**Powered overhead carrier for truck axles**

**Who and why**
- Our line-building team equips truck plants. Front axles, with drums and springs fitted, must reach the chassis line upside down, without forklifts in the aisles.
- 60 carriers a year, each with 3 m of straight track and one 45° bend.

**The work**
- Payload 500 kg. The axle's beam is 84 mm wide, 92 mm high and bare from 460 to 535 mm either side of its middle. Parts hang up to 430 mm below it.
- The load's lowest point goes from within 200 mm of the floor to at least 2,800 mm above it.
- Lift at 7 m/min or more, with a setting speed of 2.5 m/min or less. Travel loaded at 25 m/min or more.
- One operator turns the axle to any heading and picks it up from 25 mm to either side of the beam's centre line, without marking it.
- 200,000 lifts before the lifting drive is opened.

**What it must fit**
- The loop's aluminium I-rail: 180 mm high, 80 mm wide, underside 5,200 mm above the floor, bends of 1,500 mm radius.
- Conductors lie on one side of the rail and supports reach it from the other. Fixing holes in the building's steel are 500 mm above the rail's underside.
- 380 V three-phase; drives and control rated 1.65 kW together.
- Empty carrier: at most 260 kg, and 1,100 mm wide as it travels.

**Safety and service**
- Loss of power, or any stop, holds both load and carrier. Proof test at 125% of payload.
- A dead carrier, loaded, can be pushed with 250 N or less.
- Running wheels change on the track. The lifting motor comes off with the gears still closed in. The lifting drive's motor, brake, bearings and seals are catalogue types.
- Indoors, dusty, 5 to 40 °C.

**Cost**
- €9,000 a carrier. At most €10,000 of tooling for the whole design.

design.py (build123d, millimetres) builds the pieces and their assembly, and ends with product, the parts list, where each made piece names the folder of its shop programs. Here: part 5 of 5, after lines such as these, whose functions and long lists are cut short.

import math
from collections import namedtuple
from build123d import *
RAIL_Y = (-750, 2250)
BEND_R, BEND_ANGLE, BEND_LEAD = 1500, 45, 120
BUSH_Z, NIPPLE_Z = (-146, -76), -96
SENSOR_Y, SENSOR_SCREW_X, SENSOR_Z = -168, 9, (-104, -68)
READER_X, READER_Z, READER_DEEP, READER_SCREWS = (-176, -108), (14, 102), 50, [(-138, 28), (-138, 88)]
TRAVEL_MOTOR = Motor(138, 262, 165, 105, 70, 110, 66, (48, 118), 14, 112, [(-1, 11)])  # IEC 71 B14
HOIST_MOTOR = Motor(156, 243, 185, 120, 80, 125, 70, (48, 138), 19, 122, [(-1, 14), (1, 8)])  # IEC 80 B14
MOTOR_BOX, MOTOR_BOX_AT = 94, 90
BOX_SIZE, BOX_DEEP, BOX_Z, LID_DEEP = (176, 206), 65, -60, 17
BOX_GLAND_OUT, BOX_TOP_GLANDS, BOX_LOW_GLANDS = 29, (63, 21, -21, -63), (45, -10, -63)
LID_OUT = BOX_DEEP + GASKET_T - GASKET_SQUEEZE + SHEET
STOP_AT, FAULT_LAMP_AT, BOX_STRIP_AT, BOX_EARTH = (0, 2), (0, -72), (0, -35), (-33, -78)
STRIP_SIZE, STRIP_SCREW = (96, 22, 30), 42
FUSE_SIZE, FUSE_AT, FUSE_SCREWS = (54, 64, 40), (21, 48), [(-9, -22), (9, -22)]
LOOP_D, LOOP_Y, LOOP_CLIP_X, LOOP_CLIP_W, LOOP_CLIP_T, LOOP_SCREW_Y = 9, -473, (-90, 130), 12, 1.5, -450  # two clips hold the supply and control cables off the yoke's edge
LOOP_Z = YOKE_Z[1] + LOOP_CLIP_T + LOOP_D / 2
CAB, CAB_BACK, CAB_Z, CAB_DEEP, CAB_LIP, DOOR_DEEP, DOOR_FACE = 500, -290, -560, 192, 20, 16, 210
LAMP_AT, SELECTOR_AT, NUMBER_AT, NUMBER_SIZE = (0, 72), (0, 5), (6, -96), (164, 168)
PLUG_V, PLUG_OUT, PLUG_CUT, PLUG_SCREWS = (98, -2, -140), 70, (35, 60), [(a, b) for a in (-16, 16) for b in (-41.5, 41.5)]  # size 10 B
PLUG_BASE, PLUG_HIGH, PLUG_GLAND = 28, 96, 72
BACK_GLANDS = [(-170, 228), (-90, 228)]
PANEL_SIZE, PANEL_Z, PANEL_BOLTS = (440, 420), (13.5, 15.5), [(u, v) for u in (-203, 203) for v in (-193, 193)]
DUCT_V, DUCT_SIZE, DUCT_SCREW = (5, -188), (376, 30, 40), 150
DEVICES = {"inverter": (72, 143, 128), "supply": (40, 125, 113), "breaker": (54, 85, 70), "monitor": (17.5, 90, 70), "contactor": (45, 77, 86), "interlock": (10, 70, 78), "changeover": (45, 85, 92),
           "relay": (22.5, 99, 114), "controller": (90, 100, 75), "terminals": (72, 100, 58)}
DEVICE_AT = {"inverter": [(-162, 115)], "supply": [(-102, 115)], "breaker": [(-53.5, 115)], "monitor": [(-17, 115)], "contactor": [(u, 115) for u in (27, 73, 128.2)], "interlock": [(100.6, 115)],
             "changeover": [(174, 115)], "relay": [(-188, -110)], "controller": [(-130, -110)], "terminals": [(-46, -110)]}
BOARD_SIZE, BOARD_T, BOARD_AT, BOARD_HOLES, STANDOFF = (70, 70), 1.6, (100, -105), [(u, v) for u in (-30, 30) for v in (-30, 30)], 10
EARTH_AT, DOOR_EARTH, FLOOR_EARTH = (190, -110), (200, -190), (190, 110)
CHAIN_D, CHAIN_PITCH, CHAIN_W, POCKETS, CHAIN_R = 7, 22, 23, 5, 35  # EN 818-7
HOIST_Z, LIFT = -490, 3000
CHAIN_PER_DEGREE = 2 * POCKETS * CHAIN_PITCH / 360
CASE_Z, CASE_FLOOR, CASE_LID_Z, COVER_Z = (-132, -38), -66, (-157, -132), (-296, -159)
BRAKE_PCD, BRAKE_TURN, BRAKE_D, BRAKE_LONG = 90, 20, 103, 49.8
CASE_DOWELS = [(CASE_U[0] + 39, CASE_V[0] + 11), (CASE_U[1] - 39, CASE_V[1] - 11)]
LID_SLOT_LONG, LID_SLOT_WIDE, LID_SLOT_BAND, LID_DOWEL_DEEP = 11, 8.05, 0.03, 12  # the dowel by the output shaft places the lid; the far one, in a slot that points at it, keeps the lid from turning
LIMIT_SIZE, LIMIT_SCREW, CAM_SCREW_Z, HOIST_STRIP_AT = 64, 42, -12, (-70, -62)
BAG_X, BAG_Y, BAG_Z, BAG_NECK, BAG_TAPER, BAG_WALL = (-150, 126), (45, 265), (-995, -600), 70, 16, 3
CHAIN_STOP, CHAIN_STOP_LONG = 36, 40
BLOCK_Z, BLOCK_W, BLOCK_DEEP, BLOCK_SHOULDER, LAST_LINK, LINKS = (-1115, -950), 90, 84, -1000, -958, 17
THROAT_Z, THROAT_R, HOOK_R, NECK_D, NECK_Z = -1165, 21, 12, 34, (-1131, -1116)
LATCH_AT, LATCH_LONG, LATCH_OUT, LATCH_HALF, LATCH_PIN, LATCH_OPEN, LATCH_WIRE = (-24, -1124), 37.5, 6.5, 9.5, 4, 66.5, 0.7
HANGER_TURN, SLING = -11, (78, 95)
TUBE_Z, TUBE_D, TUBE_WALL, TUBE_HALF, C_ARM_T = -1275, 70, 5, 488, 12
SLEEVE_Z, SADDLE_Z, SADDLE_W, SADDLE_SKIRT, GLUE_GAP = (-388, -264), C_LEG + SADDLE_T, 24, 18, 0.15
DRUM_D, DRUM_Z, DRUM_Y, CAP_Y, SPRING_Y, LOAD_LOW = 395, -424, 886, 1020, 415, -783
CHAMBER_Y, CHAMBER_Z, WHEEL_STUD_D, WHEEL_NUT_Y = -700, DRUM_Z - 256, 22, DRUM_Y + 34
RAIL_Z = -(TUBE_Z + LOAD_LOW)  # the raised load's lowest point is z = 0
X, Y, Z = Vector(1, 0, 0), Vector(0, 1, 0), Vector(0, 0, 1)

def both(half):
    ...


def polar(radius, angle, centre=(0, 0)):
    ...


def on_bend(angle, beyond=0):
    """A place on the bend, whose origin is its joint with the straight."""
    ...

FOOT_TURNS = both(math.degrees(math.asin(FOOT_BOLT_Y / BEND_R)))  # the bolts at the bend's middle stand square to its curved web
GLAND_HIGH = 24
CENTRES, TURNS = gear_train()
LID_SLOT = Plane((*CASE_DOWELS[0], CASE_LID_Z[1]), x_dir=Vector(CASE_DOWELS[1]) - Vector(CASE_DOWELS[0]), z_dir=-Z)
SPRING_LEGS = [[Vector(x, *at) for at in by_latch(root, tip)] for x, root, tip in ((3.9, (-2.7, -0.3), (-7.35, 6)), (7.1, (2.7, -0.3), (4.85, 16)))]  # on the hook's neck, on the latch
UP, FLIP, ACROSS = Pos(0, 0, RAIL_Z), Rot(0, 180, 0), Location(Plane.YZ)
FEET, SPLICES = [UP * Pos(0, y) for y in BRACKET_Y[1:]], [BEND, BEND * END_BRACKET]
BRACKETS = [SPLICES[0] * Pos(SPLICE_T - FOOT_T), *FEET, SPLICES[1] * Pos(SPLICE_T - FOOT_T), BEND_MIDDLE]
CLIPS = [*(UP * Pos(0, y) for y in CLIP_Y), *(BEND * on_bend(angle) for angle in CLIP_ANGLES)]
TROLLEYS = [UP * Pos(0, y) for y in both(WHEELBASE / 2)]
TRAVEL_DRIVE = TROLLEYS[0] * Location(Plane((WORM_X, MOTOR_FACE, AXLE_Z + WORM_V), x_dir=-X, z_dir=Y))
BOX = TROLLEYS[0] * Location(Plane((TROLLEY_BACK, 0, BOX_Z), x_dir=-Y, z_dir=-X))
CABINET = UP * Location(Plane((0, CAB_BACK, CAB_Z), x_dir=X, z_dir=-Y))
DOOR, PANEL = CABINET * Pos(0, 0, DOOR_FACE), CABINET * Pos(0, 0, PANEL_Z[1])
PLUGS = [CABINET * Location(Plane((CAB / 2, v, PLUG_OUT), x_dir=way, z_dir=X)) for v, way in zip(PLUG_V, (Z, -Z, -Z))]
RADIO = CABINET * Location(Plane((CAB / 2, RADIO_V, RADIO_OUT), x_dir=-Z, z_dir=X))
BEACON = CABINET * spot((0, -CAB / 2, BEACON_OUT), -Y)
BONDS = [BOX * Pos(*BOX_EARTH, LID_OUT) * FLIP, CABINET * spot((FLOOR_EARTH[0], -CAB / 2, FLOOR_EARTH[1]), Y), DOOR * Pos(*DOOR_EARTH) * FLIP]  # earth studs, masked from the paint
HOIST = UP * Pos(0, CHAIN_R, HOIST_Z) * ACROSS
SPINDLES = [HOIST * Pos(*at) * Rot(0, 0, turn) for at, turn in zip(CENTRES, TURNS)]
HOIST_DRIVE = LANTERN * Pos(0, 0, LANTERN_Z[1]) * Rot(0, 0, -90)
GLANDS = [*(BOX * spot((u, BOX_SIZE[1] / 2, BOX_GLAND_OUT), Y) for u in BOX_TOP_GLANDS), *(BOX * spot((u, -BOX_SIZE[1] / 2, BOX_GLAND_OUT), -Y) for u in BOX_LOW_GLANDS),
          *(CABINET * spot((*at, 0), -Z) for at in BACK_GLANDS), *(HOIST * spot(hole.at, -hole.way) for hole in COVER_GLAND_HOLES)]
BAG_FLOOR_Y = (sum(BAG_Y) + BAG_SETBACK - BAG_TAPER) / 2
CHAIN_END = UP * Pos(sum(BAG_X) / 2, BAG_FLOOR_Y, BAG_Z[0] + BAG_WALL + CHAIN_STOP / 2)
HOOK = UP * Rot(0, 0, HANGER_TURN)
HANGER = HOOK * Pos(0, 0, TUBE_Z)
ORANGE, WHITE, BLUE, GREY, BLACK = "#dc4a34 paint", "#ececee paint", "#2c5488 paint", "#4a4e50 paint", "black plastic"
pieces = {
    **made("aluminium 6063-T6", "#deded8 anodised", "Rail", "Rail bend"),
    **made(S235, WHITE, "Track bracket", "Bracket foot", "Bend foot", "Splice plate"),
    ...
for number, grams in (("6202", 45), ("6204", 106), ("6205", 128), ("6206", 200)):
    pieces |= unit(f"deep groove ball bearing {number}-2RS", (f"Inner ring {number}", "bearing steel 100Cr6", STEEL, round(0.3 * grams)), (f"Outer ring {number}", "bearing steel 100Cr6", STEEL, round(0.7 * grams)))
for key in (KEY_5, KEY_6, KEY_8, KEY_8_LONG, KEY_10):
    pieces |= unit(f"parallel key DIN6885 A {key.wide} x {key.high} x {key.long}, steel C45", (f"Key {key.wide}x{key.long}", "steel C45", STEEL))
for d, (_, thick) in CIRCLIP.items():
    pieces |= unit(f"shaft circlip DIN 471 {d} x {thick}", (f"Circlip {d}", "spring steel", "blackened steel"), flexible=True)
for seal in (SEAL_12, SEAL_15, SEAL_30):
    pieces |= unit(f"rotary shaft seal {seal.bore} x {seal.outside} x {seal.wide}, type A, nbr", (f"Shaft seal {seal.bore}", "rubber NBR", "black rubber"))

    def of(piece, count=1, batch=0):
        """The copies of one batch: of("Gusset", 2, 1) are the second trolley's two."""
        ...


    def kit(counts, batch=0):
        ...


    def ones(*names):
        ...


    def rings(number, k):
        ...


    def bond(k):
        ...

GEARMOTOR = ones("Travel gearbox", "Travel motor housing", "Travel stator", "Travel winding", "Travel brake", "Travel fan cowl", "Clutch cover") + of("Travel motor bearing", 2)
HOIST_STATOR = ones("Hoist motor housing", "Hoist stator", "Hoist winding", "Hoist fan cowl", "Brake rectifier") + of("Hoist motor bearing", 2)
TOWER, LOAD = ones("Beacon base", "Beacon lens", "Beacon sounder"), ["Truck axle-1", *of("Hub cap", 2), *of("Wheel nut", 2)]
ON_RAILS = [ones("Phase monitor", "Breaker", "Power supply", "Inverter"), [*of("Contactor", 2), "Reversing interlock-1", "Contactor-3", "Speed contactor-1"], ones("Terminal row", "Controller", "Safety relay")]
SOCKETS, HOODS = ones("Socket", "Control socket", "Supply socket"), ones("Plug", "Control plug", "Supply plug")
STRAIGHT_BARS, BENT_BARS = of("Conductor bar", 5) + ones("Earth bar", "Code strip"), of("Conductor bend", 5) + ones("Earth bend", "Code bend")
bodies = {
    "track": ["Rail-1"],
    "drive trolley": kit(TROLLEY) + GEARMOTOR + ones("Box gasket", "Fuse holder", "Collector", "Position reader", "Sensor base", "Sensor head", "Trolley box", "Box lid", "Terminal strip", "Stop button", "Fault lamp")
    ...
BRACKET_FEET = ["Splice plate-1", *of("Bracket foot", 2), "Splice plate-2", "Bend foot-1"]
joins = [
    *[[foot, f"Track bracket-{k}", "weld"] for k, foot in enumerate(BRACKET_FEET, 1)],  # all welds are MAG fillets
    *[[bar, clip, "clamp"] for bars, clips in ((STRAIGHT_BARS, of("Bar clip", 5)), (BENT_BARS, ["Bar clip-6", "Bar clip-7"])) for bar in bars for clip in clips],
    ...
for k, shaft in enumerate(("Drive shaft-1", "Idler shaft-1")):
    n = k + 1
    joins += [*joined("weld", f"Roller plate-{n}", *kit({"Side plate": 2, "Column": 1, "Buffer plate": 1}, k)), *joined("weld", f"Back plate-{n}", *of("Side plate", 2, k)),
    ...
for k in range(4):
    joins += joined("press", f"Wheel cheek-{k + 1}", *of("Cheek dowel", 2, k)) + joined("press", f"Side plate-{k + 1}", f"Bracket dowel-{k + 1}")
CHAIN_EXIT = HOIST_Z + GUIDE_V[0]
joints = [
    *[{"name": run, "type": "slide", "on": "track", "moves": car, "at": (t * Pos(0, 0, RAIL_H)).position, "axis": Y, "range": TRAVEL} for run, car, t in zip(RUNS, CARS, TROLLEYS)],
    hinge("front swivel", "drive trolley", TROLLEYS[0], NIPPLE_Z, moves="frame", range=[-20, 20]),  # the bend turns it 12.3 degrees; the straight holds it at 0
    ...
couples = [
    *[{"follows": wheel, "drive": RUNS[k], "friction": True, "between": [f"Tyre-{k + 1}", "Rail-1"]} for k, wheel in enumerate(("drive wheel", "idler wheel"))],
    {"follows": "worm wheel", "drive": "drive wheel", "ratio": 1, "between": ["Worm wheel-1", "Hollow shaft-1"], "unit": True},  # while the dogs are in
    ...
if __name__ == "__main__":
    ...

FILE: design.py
    # ------------------------------------------------------------ cables

    def way(body, place, *points):
        """Points of a cable on one body, as (u, v, w, direction) in that place's axes."""
        turn = Location((0, 0, 0), place.orientation)
        return [[body, (place * Pos(*p[:3])).position, (turn * Pos(Vector(p[3]).normalized())).position] for p in points]

    def cable(d, *runs, finish="#77777c plastic"):
        return {"d": d, "finish": finish, "through": sum(runs, [])}

    def into_box(gland, terminal, side, *past):
        """From the terminal strip out through a gland in the box's top (side 1) or bottom (-1)."""
        wall = side * BOX_SIZE[1] / 2
        return way("drive trolley", BOX, (terminal, BOX_STRIP_AT[1] + side * STRIP_SIZE[1] / 2, 14, side * Y), *past, (gland, wall - side * 9, BOX_GLAND_OUT, side * Y),
                   (gland, wall + side * GLAND_HIGH, BOX_GLAND_OUT, side * Y))

    def edge(kind, side):
        """The height of a device's upper (1) or lower (-1) terminals on the mounting plate."""
        return BOARD_AT[1] + side * (BOARD_SIZE[1] / 2 - 4) if kind == "board" else DEVICE_AT[kind][0][1] + side * DEVICES[kind][1] / 2

    def wire(start, a, end, b, level, finish):
        """From one device through the middle duct, by its slots at a and b, to another."""
        duct, along = DUCT_V[0], math.copysign(1, b - a)
        s, e = (1 if edge(kind, 0) < duct else -1 for kind in (start, end))
        return cable(3, way("frame", PANEL, (a, edge(start, s), level, s * Y), (a, duct - 12 * s, level, s * Y), (a + 12 * along, duct, level, along * X), (b - 12 * along, duct, level, along * X),
                            (b, duct - 12 * e, level, -e * Y), (b, edge(end, e), 11.2 if end == "board" else level, -e * Y)), finish=finish)

    def from_terminals(u, level, *points):
        """From the underside of the terminal row along the lower duct."""
        return way("frame", PANEL, (u, edge("terminals", -1), level, -Y), (u, DUCT_V[1] + 14, level, -Y), (u + 15, DUCT_V[1] - 1, level, X), (DUCT_SIZE[0] / 2, DUCT_V[1] - 1, level, X), *points)

    LIVE, SIGNAL, EARTH, CHAIN = BLACK, "blue plastic", "#9cbb2e plastic", "#b0a484 paint"
    SOCKET_U, SOCKET_OUT, CAR = CAB / 2 - 14, PLUG_OUT - PANEL_Z[1], ("drive trolley", TROLLEYS[0])
    TO_COLLECTOR = (way("drive trolley", BOX, (BOX_TOP_GLANDS[1], BOX_SIZE[1] / 2 + GLAND_HIGH, BOX_GLAND_OUT, Y))
                    + way(*CAR, (-170, -72, 122, (1, -0.3, 0)), (-135, -74, 122, X), (-106, -44, 116, Y), (-106, -24, 116, Y)))
    cables = [
        cable(CHAIN_D, way("frame", UP, (0, 0, CHAIN_EXIT, -Z)), way("hook block", UP, (0, 0, LAST_LINK + LINKS * CHAIN_PITCH - 6, -Z)), finish=CHAIN),
        cable(CHAIN_D, way("frame", UP, (0, 0, CHAIN_EXIT, Z), (0, 0, HOIST_Z, Z), (0, CHAIN_R, HOIST_Z + CHAIN_R, Y), (0, 2 * CHAIN_R, HOIST_Z, -Z), (0, 2 * CHAIN_R, BAG_Z[1] - BAG_NECK, -Z),
                           (0, 86, -750, (0, 0.3, -1)), (10, 112, -825, (0.3, 0.3, -1)),
                           *[(-12 + 85 * math.cos(k * math.pi / 2), BAG_FLOOR_Y + 36 * math.sin(k * math.pi / 2), -866 - 4 * k, (*polar(1, 90 * k + 90), 0)) for k in range(30)]),
              way("frame", CHAIN_END, (-55, 25, -6, -Y), (-CHAIN_STOP_LONG / 2, 0, 0, X), (0, 0, 0, X)), finish=CHAIN),
        cable(4, way("hanger", HOOK, *[(polar(SLING[0], a)[0], -13, THROAT_Z - 13 - SLING[1] + polar(SLING[1], a)[1], (polar(1, a + 90)[0], 0, polar(1, a + 90)[1])) for a in range(90, 451, 90)]),
              finish="white plastic"),  # safety sling through the hook and round the spreader
        cable(11, way("hanger", HANGER, (22, CHAMBER_Y - 30, CHAMBER_Z, (0.4, 0, -1)), (62, CHAMBER_Y - 30, LOAD_LOW + 22, (0.6, 0, -1))), finish="black rubber"),  # the axle's air hose
        cable(9.5, way("drive trolley", BOX, (BOX_TOP_GLANDS[1], FUSE_AT[1] + FUSE_SIZE[1] / 2, BOX_GLAND_OUT, Y)), TO_COLLECTOR),  # collector
        cable(5, way("drive trolley", BOX, *[(FUSE_AT[0], v, 14, -Y) for v in (FUSE_AT[1] - FUSE_SIZE[1] / 2, BOX_STRIP_AT[1] + STRIP_SIZE[1] / 2)]), finish=LIVE),  # its phases, behind the fuses
        cable(3, way("drive trolley", BOX, (-12, BOX_STRIP_AT[1] + STRIP_SIZE[1] / 2, 10, Y), (-12, 72, 14, Y), (2, 85, 24, X), (BOX_TOP_GLANDS[1], 95, BOX_GLAND_OUT, Y)), TO_COLLECTOR,
              finish=EARTH),  # its earth and signal cores, past the fuses
        cable(9.5, way("frame", PANEL, (DEVICE_AT["inverter"][0][0], edge("inverter", 1), 62, Y), (-126, 224, 48, (1, 0.2, -0.5))),
              way("frame", CABINET, (*BACK_GLANDS[1], 12, -Z), (*BACK_GLANDS[1], -GLAND_HIGH, -Z)), way("frame", UP, (-150, -150, -300, (-1, 0, 0.4))), way(*CAR, (-205, 100, -262, (0, -1, 1))),
              way("drive trolley", BOX, *[(BOX_TOP_GLANDS[3], v, BOX_GLAND_OUT, Y) for v in both(BOX_SIZE[1] / 2 + GLAND_HIGH)]),
              way("drive trolley", TRAVEL_DRIVE, (TRAVEL_MOTOR.box - 26, -72, MOTOR_BOX_AT, Y), (TRAVEL_MOTOR.box - 26, -44, MOTOR_BOX_AT, Y))),  # travel motor
        cable(5, into_box(BOX_TOP_GLANDS[2], -18, 1), way(*CAR, (-203, 0, 92, -Y), (-200, -55, 88, -Y), (READER_X[0], -78, 88, X))),  # position reader
        cable(5, into_box(BOX_TOP_GLANDS[0], 32, 1, (BOX_TOP_GLANDS[0] - 4, 12, 20, Y)), way(*CAR, (-185, -112, 92, (1, -0.6, 0.4)), (-110, -132, 100, X), (-82, -136, 70, -Z), (-80, -140, -25, -Z), (-45, SENSOR_Y, -55, X), (-16, SENSOR_Y, -55, X))),  # distance sensor
        *[cable(LOOP_D, into_box(BOX_LOW_GLANDS[k], (30, -10)[k], -1), way(*CAR, (-222 - 16 * k, -108 + 8 * k, -262 - 10 * k, (0.3, -1, -0.3))),
                way("frame", UP, *[(x + end, LOOP_Y + LOOP_D * (0.5 - k), LOOP_Z, X) for x, end in zip(LOOP_CLIP_X, both(LOOP_CLIP_W))],
                    (225, -452 - 12 * k, -268 - 10 * k, X), (PLUG_GLAND + CAB / 2 - 12 * k, -452 + 8 * k, -430, -Z)),
                way("frame", PLUGS[2 - k], (-88 + 4 * k, 50, PLUG_GLAND - 10 * k, -Y), (-42, 0, PLUG_GLAND, X), (-18, 0, PLUG_GLAND, X))) for k in (0, 1)],  # supply and control across the swivel
        cable(12, way("frame", PLUGS[0], (-18, 0, PLUG_GLAND, -X), (-42, 0, PLUG_GLAND, -X)), way("frame", UP, (285, -262, -520, (-1, 0, -0.8)), (175, -255, -575, -X)),
              way("frame", HOIST_DRIVE, (HOIST_MOTOR.box - 26, -72, MOTOR_BOX_AT, Y), (HOIST_MOTOR.box - 26, -44, MOTOR_BOX_AT, Y))),  # hoist motor
        cable(7, way("frame", PANEL, (-78, edge("terminals", 1), 22, Y), (-78, -32, 60, Z), (-115, -25, 90, -X), (-185, -25, 90, -X), (-218, 10, 85, Y), (-218, 180, 60, Y)),
              way("frame", CABINET, (*BACK_GLANDS[0], 14, -Z), (*BACK_GLANDS[0], -GLAND_HIGH, -Z)), way("frame", UP, (-262, -140, -318, Y)), way("frame", GLANDS[-2], (0, 0, GLAND_HIGH, -Z), (0, 0, -12, -Z)),
              way("frame", HOIST, (HOIST_STRIP_AT[0], HOIST_STRIP_AT[1] + STRIP_SIZE[1] / 2, -170, -Y))),  # hoist limits
        cable(6, way("frame", HOIST_DRIVE, (HOIST_MOTOR.box - 33, 26, MOTOR_BOX_AT, (0.6, 1, 0)), *[(HOIST_MOTOR.box - 26, v, MOTOR_BOX_AT, Y) for v in (44, 68)]),
              way("frame", UP, (92, -36, -598, -X), (0, -62, -604, -X), (-215, -60, -636, -X)), way("frame", GLANDS[-1], (0, 0, GLAND_HIGH, -Z), (0, 0, -12, -Z)),
              way("frame", HOIST, (-82, -20, -225, (0, 1, 1)), (CENTRES[0][0] + BRAKE_D / 2, CENTRES[0][1], -195, -X))),  # hoist brake, from the motor's terminal box
        cable(4, way("frame", HOIST, (-52, HOIST_STRIP_AT[1] + STRIP_SIZE[1] / 2, -170, Y), (-52, -15, -180, Y), (-LIMIT_SIZE / 2, 5, -185, X)), finish=SIGNAL),
        *[cable(2.5, way("drive trolley", BOX, (u, BOX_STRIP_AT[1] + s * STRIP_SIZE[1] / 2, 18, s * Y), (u, at[1] - 8 * s, out, s * Y)), finish=SIGNAL)
          for at, s, out in ((STOP_AT, 1, 22), (FAULT_LAMP_AT, -1, 26)) for u in both(3)],
        cable(2.5, way("drive trolley", BOX, (BOX_EARTH[0], BOX_STRIP_AT[1] - STRIP_SIZE[1] / 2, 10, -Y), (BOX_EARTH[0], BOX_EARTH[1] + 5, 4, -Y)), finish=EARTH),
        cable(2.5, way("drive trolley", BOX * Pos(*BOX_EARTH), (-5, 0, 4, -X), (-20, 16, LID_OUT / 2, Z), (-5, 0, LID_OUT - 4, X)), finish=EARTH),  # bonds the lid
        cable(5, way("frame", PANEL, (SOCKET_U, PLUG_V[2], SOCKET_OUT, -X), (219, PLUG_V[2] + 25, 60, Y), (219, 145, 60, Y), (190, 178, 55, -X), (-30, 178, 40, -X),
                     (DEVICE_AT["breaker"][0][0], edge("breaker", 1), 40, -Y)), finish=LIVE),  # supply socket to the breaker
        wire("breaker", -40, "contactor", 20, 19, LIVE), wire("breaker", -40, "supply", -100, 19, LIVE), wire("breaker", -60, "monitor", -20, 14, LIVE),
        wire("contactor", 20, "inverter", -140, 37, LIVE), wire("contactor", 40, "contactor", 80, 19, LIVE), wire("contactor", 40, "contactor", 120, 23, LIVE),  # main to inverter, up and down
        wire("contactor", 80, "changeover", 160, 15, LIVE), wire("contactor", 120, "changeover", 160, 19, LIVE),  # up and down to the speed contactor
        wire("changeover", 160, "terminals", -20, 12, LIVE),  # from there the common phase and the brake's feed
        wire("changeover", 180, "terminals", -20, 26, LIVE), wire("changeover", 180, "terminals", -40, 22, LIVE),  # slow and fast winding
        wire("supply", -100, "relay", -180, 14, SIGNAL), wire("supply", -100, "controller", -140, 19, SIGNAL), wire("relay", -180, "board", 80, 12, SIGNAL),
        wire("relay", -180, "contactor", 40, 34, SIGNAL), wire("relay", -180, "terminals", -40, 26, SIGNAL), wire("relay", -180, "monitor", -20, 22, SIGNAL),  # main coil; stop button and final limit; phases
        *[wire("relay", -180, "contactor", u, 37, SIGNAL) for u in (60, 140)],  # break contacts of up and down, in the reset loop
        *[wire("controller", -100, kind, u, 30, SIGNAL) for kind, u in (("contactor", 60), ("contactor", 140), ("changeover", 180))],  # coils of up, down and speed
        wire("controller", -120, "inverter", -180, 30, SIGNAL), wire("controller", -120, "terminals", -60, 12, SIGNAL),
        wire("inverter", -140, "board", 120, 16, SIGNAL), wire("inverter", -160, "terminals", -60, 23, SIGNAL),  # the travel brake's command, and its pair in the motor cable
        *[cable(4, from_terminals(u, level, (208, DUCT_V[1] + 20, level, Y), (210, v - 22, (level + SOCKET_OUT) / 2, Y), (SOCKET_U, v, SOCKET_OUT - 12, X)), finish=finish)
          for u, level, v, finish in zip((-60, -40, -20), (14, 19, 25), (PLUG_V[0], PLUG_V[1], PLUG_V[2] + 20), (LIVE, SIGNAL, EARTH))],  # sockets
        cable(3, from_terminals(-20, 32)[:3], way("frame", PANEL, (68, DUCT_V[1] - 1, 32, X), (80, DUCT_V[1] + 14, 28, Y), (86, edge("board", -1), 11.2, Y)), finish=SIGNAL),  # travel brake
        cable(3, from_terminals(-80, 12, (202, DUCT_V[1] + 16, 8, Y), (EARTH_AT[0], EARTH_AT[1] - 5, 2.5, Y)), finish=EARTH),
        cable(3, from_terminals(-80, 37, (203, DUCT_V[1] - 22, 50, (0, -1, 1))), way("frame", CABINET, (FLOOR_EARTH[0], 4 - CAB / 2, FLOOR_EARTH[1] - 5, Z)), finish=EARTH),
        cable(3, way("frame", CABINET, (FLOOR_EARTH[0] - 5, 4 - CAB / 2, FLOOR_EARTH[1], -X), (120, -215, 160, Z)), way("door", DOOR, (DOOR_EARTH[0] - 5, DOOR_EARTH[1], -4, X)), finish=EARTH),
        cable(4, way("frame", PANEL, (-95, edge("controller", -1), 55, -Y), (-50, -205, 80, X)), way("frame", BEACON, (0, 0, -12, Z), (0, 0, 46, Z)), finish=SIGNAL),
        cable(4, way("frame", PANEL, (-92, edge("controller", 1), 56, Y), (-60, 35, 56, X), (175, 40, 30, X), (205, 75, 12, Y), (216, 160, 16, Y)), way("frame", RADIO, (0, 0, -10, Z)), finish=SIGNAL),
        cable(4, way("frame", PANEL, (DEVICE_AT["relay"][0][0], edge("relay", 1), 50, Y), (-150, 28, 50, X), (-60, 29, 50, X), (175, 34, 36, X), (210, 75, 18, Y), (221, 160, 20, Y)),
              way("frame", RADIO, (-3, 0, -10, Z)), finish=SIGNAL),  # the radio's stop contacts
        *[cable(2.5, way("frame", PANEL, (-104 - 6 * k, edge("controller", 1), 56, Y), (-70, -12 - 3 * k, 112, X), (170, -60 - 3 * k, 120, X)),
                way("door", DOOR, (205 - 3 * k, 0, -30, Y), (150, v + 30, -30, -X), (40, v, -35, -X), (8 - k // 2, v, -35, -X)), finish=SIGNAL)
          for k, v in enumerate(at[1] - s for at in (LAMP_AT, SELECTOR_AT) for s in both(3))],  # ready lamp and selector
    ]

    # ------------------------------------------------------------ order of assembly

    def put(what, side=None, travel=0, **more):
        return {"put": [what] if isinstance(what, str) else what, **({"from": side, "travel": travel} if travel else {}), **more}

    def group(name, *steps):
        return {"group": name, "steps": list(steps)}

    def each_side(names, side, travel):
        """The first half of the copies from one side, the rest from the other."""
        return [put(names[:len(names) // 2], -side, travel), put(names[len(names) // 2:], side, travel)]

    def trolley_steps(k):
        n, out = k + 1, (-Y, Y)[k]
        steps = [put(f"Roller plate-{n}"), put(f"Column-{n}", Z, 50), put(f"Deck-{n}", Z, 50), put(of("Gusset", 2, k), X - Z, 40), *each_side(of("Side plate", 2, k), Y, 40),
                 put(f"Back plate-{n}", -X, 40), put(f"Buffer plate-{n}", out, 40), put(f"Lower bracket-{n}", -Z, 80), *each_side(of("Bracket dowel", 2, k), Y, 30),
                 put(f"Bearing cup-{n}", Z, 40), put(kit({"Thrust bearing race": 1, "Thrust bearing washer": 1}, k), Z, 30), put(f"Buffer-{n}", out, 40),
                 *[put(of(name, 2, k), out, 50) for name in ("Buffer sleeve", "Buffer washer", "Buffer screw")]]
        for batch, side in ((2 * k, Z), (2 * k + 1, -Z)):
            steps += [put(of("Roller spacer", 4, batch), side, 30), put(kit({"Guide roller": 4, "Roller inner ring": 4}, batch), side, 30), put(of("Roller bolt", 4, batch), side, 65),
                      put(of("Roller nut", 4, batch), -side, 25)]
        return steps

    def wheel_steps(k):
        n, left, right = k + 1, 2 * k + 1, 2 * k + 2
        axle = [put(("Drive shaft-1", "Idler shaft-1")[k]), put(f"Key 10x36-{n}", Y, 20), put(f"Wheel hub-{n}", X, 80), put(f"Tyre-{n}", X, 80), put(f"Wheel spacer-{n}", X, 30),
                put(rings("6206", right), X, 30), put(rings("6206", left), -X, 155), *([put("Key 8x40-1", Y, 20)] if k == 0 else [])]
        gearmotor = GEARMOTOR + ones("Worm wheel", "Hollow shaft", "Dog sleeve", "Release lever", "Travel rotor")
        drive = [put(gearmotor, -X, 30), put(of("Flange screw", 4), X, 40), put(of("Clutch screw", 6), -X, 70)] if k == 0 else []
        return [group(f"axle {n}", *axle),
                group(f"wheel block {n}", put(f"Wheel cheek-{left}"), *drive, put(f"@axle {n}", X, 170), put(f"Wheel cheek-{right}", X, 30), put(of("Cheek dowel", 4, k), -Z, 30))]

    def mount_steps(k):
        n = k + 1
        return [put(f"@trolley {n}", path=[[0, 0, -6], [0, (-200, 200)[k], 0]]), put(f"Swivel pin-{n}", Z, 450), put(f"Pin bolt-{n}", -Z, 45),
                put(of("Bracket shim", 2, k), X, 110), *each_side(of("Bracket bolt", 4, k), Y, 50), put(f"Keeper pad-{n}", Z, 30),
                put(of("Pad screw", 2, k), Z, 30), put(f"@wheel block {n}", Z, 60), put(of("Cheek screw", 4, k), Z, 40),
                put(f"Wheel hood-{n}", Z, 190), put([f"Hood screw-{4 * k + j}" for j in (1, 4)], Y, 20), put([f"Hood screw-{4 * k + j}" for j in (2, 3)], -Y, 20)]

    def bond_steps(k):
        inward = BONDS[k - 1].z_axis.direction
        return [put(name, side * inward, 20) for name, side in zip(bond(k), (-1, 1, 1))]

    def bearings_on(near, far):
        """Pressed on by their inner rings, from the case's and from the lid's end."""
        return [put(rings(*near), X, 100), put(rings(*far), -X, 60)]

    def cover_gland(k):
        inward = -GLANDS[k - 1].z_axis.direction
        return [put(f"Gland-{k}", -inward, 20), put(f"Gland nut-{k}", path=[20 * inward, 130 * X])]

    def radial(k):
        return SPINDLES[k].x_axis.direction

    def into_mesh(name, k):
        return put(name, (SPINDLES[k].position - SPINDLES[k + 1].position).normalized(), 60)

    order = [
        *[group(f"bracket {k}", put(f"Track bracket-{k}"), put(foot, -BRACKETS[k - 1].x_axis.direction, 30)) for k, foot in enumerate(BRACKET_FEET, 1)],
        put("Rail-1"), put("Rail bend-1", -Y, 30),
        *[put(f"@bracket {k}", place.x_axis.direction, 60) for k, place in enumerate(BRACKETS, 1)], put(of("Rail washer", 8), -X, 60), put(of("Rail bolt", 8), -X, 60),
        *[put(of(name, 2, 4 + k), -on_bend(BEND_ANGLE / 2 + turn).x_axis.direction, 60) for k, turn in enumerate(FOOT_TURNS) for name in ("Rail washer", "Rail bolt")],
        *[put(of(name, 4, k), -SPLICES[k // 2].x_axis.direction, 60) for k in range(3) for name in ("Splice washer", "Splice bolt")],
        *[step for k, place in enumerate(CLIPS) for step in (put(f"Bar clip-{k + 1}", -place.x_axis.direction, 50), put(of("Clip screw", 2, k), -place.x_axis.direction, 50))],
        put(STRAIGHT_BARS, -X, 30), put(BENT_BARS, -on_bend(BEND_ANGLE / 2).x_axis.direction, 30),
        group("box", put("Trolley box-1"), *each_side(of("Box side", 2), -Y, 20)),
        group("trolley 1", *trolley_steps(0), put("Collector-1", X, 220), put(of("Collector screw", 2), X, 110), put("Position reader-1", Z, 30), put(of("Reader screw", 2), -Y, 60),
              put(["Sensor base-1", "Sensor head-1"], -Z, 60), put(of("Sensor screw", 2), Z, 30), put("@box", -X, 30), put(of("Box screw", 4), -X, 70), put(["Terminal strip-1", "Earth lug-2"], -X, 70),
              put([*of("Strip screw", 2), "Earth screw-1"], -X, 70), put(of("Gland", 4), Z, 20), put(of("Gland nut", 4), -Z, 15), put(of("Gland", 7)[4:], -Z, 20), put(of("Gland nut", 7)[4:], Z, 15),
              put("Fuse holder-1", -X, 70), put(of("Holder screw", 2), -X, 70)),
        group("trolley 2", *trolley_steps(1)),
        *wheel_steps(0), *wheel_steps(1),
        group("box lid", put("Box lid-1"), put("Box gasket-1", X, 30), put(ones("Stop button", "Fault lamp"), -X, 60), put(of("Panel nut", 2), X, 60), *bond_steps(1)),
        group("second shaft", put("Second shaft-1"), put("Key 6x14-1", radial(1), 20), put("First gear-1", X, 50), put("Circlip 18-1", X, 30), *bearings_on(("6202", 2), ("6202", 4))),
        group("third shaft", put("Third shaft-1"), put("Key 8x20-1", radial(2), 20), put("Second gear-1", -X, 50), put("Circlip 25-1", -X, 30), *bearings_on(("6204", 1), ("6204", 2))),
        group("output shaft", put("Output shaft-1"), put("Key 10x36-3", radial(3), 20), put("Output gear-1", -X, 110), put("Circlip 35-1", -X, 70), *bearings_on(("6206", 5), ("6205", 1))),
        group("input shaft", put("Input shaft-1"), *bearings_on(("6202", 1), ("6202", 3))),
        group("gear train", put("@output shaft"), into_mesh("@third shaft", 2), into_mesh("@second shaft", 1), into_mesh("@input shaft", 0)),  # in a jig; the case then slides over its bearings
        group("hoist motor", put([*HOIST_STATOR, "Hoist rotor-1"]), put("Motor lantern-1", -X, 60), put(of("Motor bolt", 4), -X, 90)),
        group("cover", put("Hoist cover-1"), put("Cover gasket-1", X, 20), put(of("Cover spacer", 4), X, 20), *cover_gland(10), *cover_gland(11)),
        group("container", put("Chain container-1"), put("Chain stop-1", Z, 430)),
        group("strap", put("Container strap-1"), *[put(of("Container nut", 2, k), path=[15 * side, -60 * Z]) for k, side in enumerate((X, -X))]),
        group("hoist", put("Gear case-1"), put(of("Case dowel", 2), -X, 30), put("@gear train", -X, 170),
              put("Case lid-1", -X, 70), put(of("Case screw", 4), -X, 50), put(["Shaft seal 15-2", "Shaft seal 12-1"], -X, 50), put("Key 5x16-1", radial(0), 20),
              put(ones("Hoist brake", "Brake disc"), -X, 40), put("Circlip 14-1", -X, 30), put(of("Brake screw", 3), -X, 70),
              put(ones("Limit switch", "Limit input", "Limit cams"), -X, 30), put(of("Limit screw", 2), -X, 80), put("Cam screw-1", radial(3), 35),
              put("Terminal strip-2", -X, 70), put(of("Strip screw", 2, 1), -X, 70), put("@cover", -X, 80), put(of("Cover screw", 4), -X, 160),
              put("Shaft seal 15-1", X, 50), put("Key 5x16-2", radial(0), 20), put("Slip coupling-1", X, 40), put("Coupling screw-1", -radial(0), 30),
              put("@hoist motor", X, 80), put(of("Lantern screw", 4), X, 330), put("Window cover-1", -Z, 20), put(of("Window screw", 2), -Z, 20),
              put("Shaft seal 30-1", X, 80), put("Suspension plate-1", X, 80), put("Chain guide-1", X, 80), put(of("Guide sleeve", 3), X, 60), put("Circlip 30-1", X, 60),
              put("Key 8x40-2", path=[[0, 6, 0], [60, 0, 0]]), put(ones("Chain wheel", "Chain stripper"), X, 60), put("Circlip 30-2", X, 20), put("Chain guide-2", X, 50), put("Suspension plate-2", X, 30),
              put(of("Guide screw", 3), X, 110), put("@strap", -Z, 30), put(of("Strap screw", 3), -Z, 30)),
        group("panel", put("Mounting plate-1"), put(of("Standoff", 4) + of("Clinch nut", 11), Y, 20), put(of("Device rail", 3) + of("Wiring duct", 2) + ["Earth lug-1"], -Y, 30), put(of("Panel screw", 11), -Y, 50),
              *[put(device, side, 230) for row, side in zip(ON_RAILS, (-X, X, -X)) for device in row], put("Brake board-1", -Y, 60), put(of("Board screw", 4), -Y, 30)),
        group("door", put("Door-1"), *bond_steps(3), put("Stay stud-2", -Y, 20), put("Stay nut-2", Y, 20), put(of("Hinge socket half", 2), X, 20), put("Door seal-1", Y, 30), put("Number plate-1", -Y, 20), put(ones("Ready lamp", "Selector"), -Y, 60),
              put(of("Panel nut", 2, 1), Y, 60), put(kit({"Lock body": 2, "Lock spindle": 2}), -Y, 40), put(of("Lock nut", 2), Y, 30), put(of("Lock tongue", 2), Y, 20), put(of("Tongue screw", 2), Y, 20)),
        group("roof", put("Cabinet roof-1"), put("Stay stud-1", Z, 20), put("Stay nut-1", -Z, 25)),
        group("floor", put("Cabinet floor-1"), bond_steps(2)[0]),
        group("cabinet", put("Cabinet-1"), *each_side(["@floor", "@roof"], Z, 40), *[put(name, path=[25 * Z, -120 * Y]) for name in bond(2)[1:]],
              put(of("Hinge pin half", 2), X, 20), *[put(of("Yoke nut", 2, k), path=[22 * side, -130 * Y]) for k, side in enumerate((X, -X))],
              put(["Gland-8", "Gland-9"], Y, 20), put(["Gland nut-8", "Gland nut-9"], path=[-20 * Y, -30 * Z, -200 * Y]), put(TOWER, -Z, 30),
              put(of("Beacon screw", 4), path=[40 * Z, -150 * Y]), put(of("Plate bolt", 4), Y, 40), put(of("Plate spacer", 4), -Y, 200), put("@panel", -Y, 200),
              put(of("Plate nut", 4), -Y, 200), put(SOCKETS + ["Radio receiver-1"], X, 30), put(of("Socket screw", 12) + of("Radio screw", 2), X, 100)),
        group("carrier", put("Load bar-1"), *each_side(of("Swivel boss", 2), Y, 50), *each_side(of("Cross arm", 2), X, 30), *each_side(of("Arm cap", 2), X, 20),
              put(["Arm lug-1", "Arm lug-3"], -Y, 20), put(["Arm lug-2", "Arm lug-4"], Y, 20), put(of("Frame cheek", 2), -Z, 80), put("Yoke-1", -Z, 30),
              put(["Swivel bush-1", "Swivel bush-3"], Z, 110), put(["Swivel bush-2", "Swivel bush-4"], Z, 40), put(of("Grease nipple", 2), X, 20),
              put(of("Lug sleeve", 2), -Z, 60), put(of("Lug bolt", 2), -Y, 140), put(of("Lug nut", 2), Y, 40), *mount_steps(0), *mount_steps(1),
              put("@box lid", -X, 60), *each_side(of("Box lid screw", 4), Z, 20),
              put("@hoist", -Z, 100), put(of("Hoist sleeve", 2), Z, 60), put(of("Hoist bolt", 2), X, 130), put(of("Hoist shim", 2), Y, 180), put(of("Hoist nut", 2), -X, 30),
              put("@container", -Z, 80), *each_side(of("Container washer", 4), X, 10), *each_side(of("Container screw", 4), X, 25),
              put("@cabinet", -Z, 120), *each_side(of("Yoke bolt", 4), X, 30), put(of("Yoke shim", 2), -Y, 130), put(HOODS, X, 30),
              put(of("Cable clip", 2), Z, 20), put(of("Cable clip screw", 2), Z, 20),
              put("@door", path=[14 * X, -80 * Y]), *each_side(of("Hinge pin", 2), Z, 55), put("Door stay-1", in_place="tied")),
        put("@carrier", Y, RAIL_Y[1] - RAIL_Y[0]),
        group("hanger", put("Spreader-1"), put("Lifting eye-1", HOOK.y_axis.direction, 520), *each_side(of("Hanger arm", 2), HOOK.y_axis.direction, 30), put(of("Handle", 2), -HOOK.x_axis.direction, 30),
              *[put(f"Arm sleeve-{k + 1}", path=[62 * HOOK.x_axis.direction, 35 * Z, 60 * side * HOOK.y_axis.direction]) for k, side in enumerate((-1, 1))],
              put(of("Saddle", 2), -HOOK.y_axis.direction, 30), put(of("Saddle screw", 6), -HOOK.y_axis.direction, 30)),
        put(ones("Hook block", "Hook"), -Z, 50), put("Load chain-1", in_place="threaded"),
        put("@hanger", path=[29 * Z - 8 * HOOK.y_axis.direction, -60 * HOOK.y_axis.direction]),
        put("Latch spring-1", -HOOK.y_axis.direction, 30), put("Hook latch-1", -HOOK.y_axis.direction, 60, turn={"at": (HOOK * Pos(0, *LATCH_AT)).position, "axis": HOOK.x_axis.direction, "angle": 50}),
        put("Latch pin-1", HOOK.x_axis.direction, 30),
        put(LOAD, path=[75 * Z, 300 * HOOK.x_axis.direction]),
    ]

    SLOT_FLANK, SLOT_END = (LID_SLOT.from_local_coords((*at, LID_DOWEL_DEEP / 2)) for at in ((0, LID_SLOT_WIDE / 2), (LID_SLOT_LONG / 2, 0)))
    product = {
        "name": "Electrified monorail carrier for truck axles",
        "yearly": 60,
        "pieces": pieces,
        "bodies": bodies,
        "joins": joins,
        "joints": joints,
        "slings": [["Door stay-1", "frame", "door"]],
        "springs": [{"copy": "Latch spring-1", "from": ["hanger", (HOOK * Pos(SPRING_LEGS[0][1])).position], "to": ["hook latch", (HOOK * Pos(SPRING_LEGS[1][1])).position]}],
        "stops": [{"joint": "hook latch", "at": 0, "between": ["Hook latch-1", "Hook-1"]}],
        "loops": [{"between": ["frame", "idler trolley"], "at": (TROLLEYS[1] * Pos(0, 0, NIPPLE_Z)).position, "axis": Z}],  # the rear swivel
        "couples": couples,
        "drives": [{"joint": "travel", "by": ["Travel stator-1", "Travel rotor-1"], "rated": 540, "peak": 810, "speed": 500, "brake": True},
                   {"joint": "chain wheel", "by": ["Hoist stator-1", "Hoist rotor-1"], "rated": 230, "peak": 230, "speed": 218, "brake": True}],
        "tools": [{"on": "Spreader-1", "at": [0, 0, RAIL_Z + TUBE_Z + SADDLE_Z], "payload_kg": 500}],
        "carries": [{"on": of("Saddle", 2), "newtons": 4900}],
        # 380 V three-phase, 10 A: conductor bars > collector (7G1.5) > fuse isolator in the trolley box, gG 12 A > supply cable (4G1.5) > supply plug, whose live half is the female one
        #   > breaker, C10 > main contactor (1), phase monitor and power supply. Earth goes the same way, unfused, to box, lid, plate, cabinet and door, and to each motor in its cable.
        # 24 V, 5 A: power supply > controller, sensors, lamps and safety relay > contactor coils and brake board, fused 2 A; 2.3 A in all.
        # Travel motor, 1.1 A: main contactor > inverter, 1.5 A > a screened cable of its own (4G0.75 and a pair of 0.5), uncut through the trolley box.
        #   Its brake, 0.83 A: brake board > that pair; the inverter's "running" output commands the board.
        # Hoist motor, 3 A and 14 A at the start: main contactor > up (2) or down (3), interlocked > speed contactor, which gives two phases to the slow winding by its NC poles
        #   or to the fast one by its NO poles; the third is common > hoist plug > motor cable (12G1.5: five phase cores, two for the brake, two for the thermal switch, earth).
        # Hoist brake, 170 V DC 0.13 A: outputs of up and down > hoist plug > motor cable > rectifier in the motor's terminal box, which breaks the DC side by itself > coil (3G0.75).
        #   It has no other supply: it closes when a contactor drops or fails to pull in, or the plug is out.
        # Limit switch (12 x 0.25, by the back gland): top and bottom break the coils of up and down; slow-down and the pulses go to the controller, which counts the hook's height,
        #   and drops up and down when the pulses don't match the command for 0.5 s, as when the coupling slips.
        # Position reader, distance sensor, fault lamp, signal bars: trolley box > control cable (12 x 0.34, screened, 24 V only) > control plug > controller.
        #   The radio's commands, beacon, ready lamp and selector are wired to the controller.
        # Safety relay: the stop button, the stop contacts of the operator's radio, the final top limit and the phase monitor lie in series in its inputs, and the contactors' break contacts
        #   in its reset loop. It drops the main contactor, the hoist's coils and the brake board's supply without the controller: both drives stop and both brakes close.
        "cables": cables,
        "order": order,
        # The lid is measured from what places it: joint face, dowel hole and slot. The size at the slot's end holds for its whole width.
        "tolerances": {"Case lid": {"general": "ISO 2768-mK", "datums": [[CASE_DOWELS[1][0], 0, CASE_LID_Z[1]], [*CASE_DOWELS[1], CASE_LID_Z[1] - LID_DOWEL_DEEP / 2], SLOT_FLANK],
                                    "features": [{"at": SLOT_END, "size": both(LID_SLOT_BAND)}]}},
        "show": [{"move": {"travel": 1100}, "seconds": 2}, {"move": {"chain wheel": 700 / CHAIN_PER_DEGREE, "hook swivel": 90}, "seconds": 2},
                 {"move": {"chain wheel": 0, "hook swivel": 0}, "seconds": 1.5}, {"move": {"travel": 0}, "seconds": 1.5}],
        "spec": {"grams": 304000, "volts": 380, "watts": 1650},  # estimate: carrier 200 kg, and 104 kg for the track drawn with it
        "stands": False,
        "mounted": of("Track bracket", 5),
    }
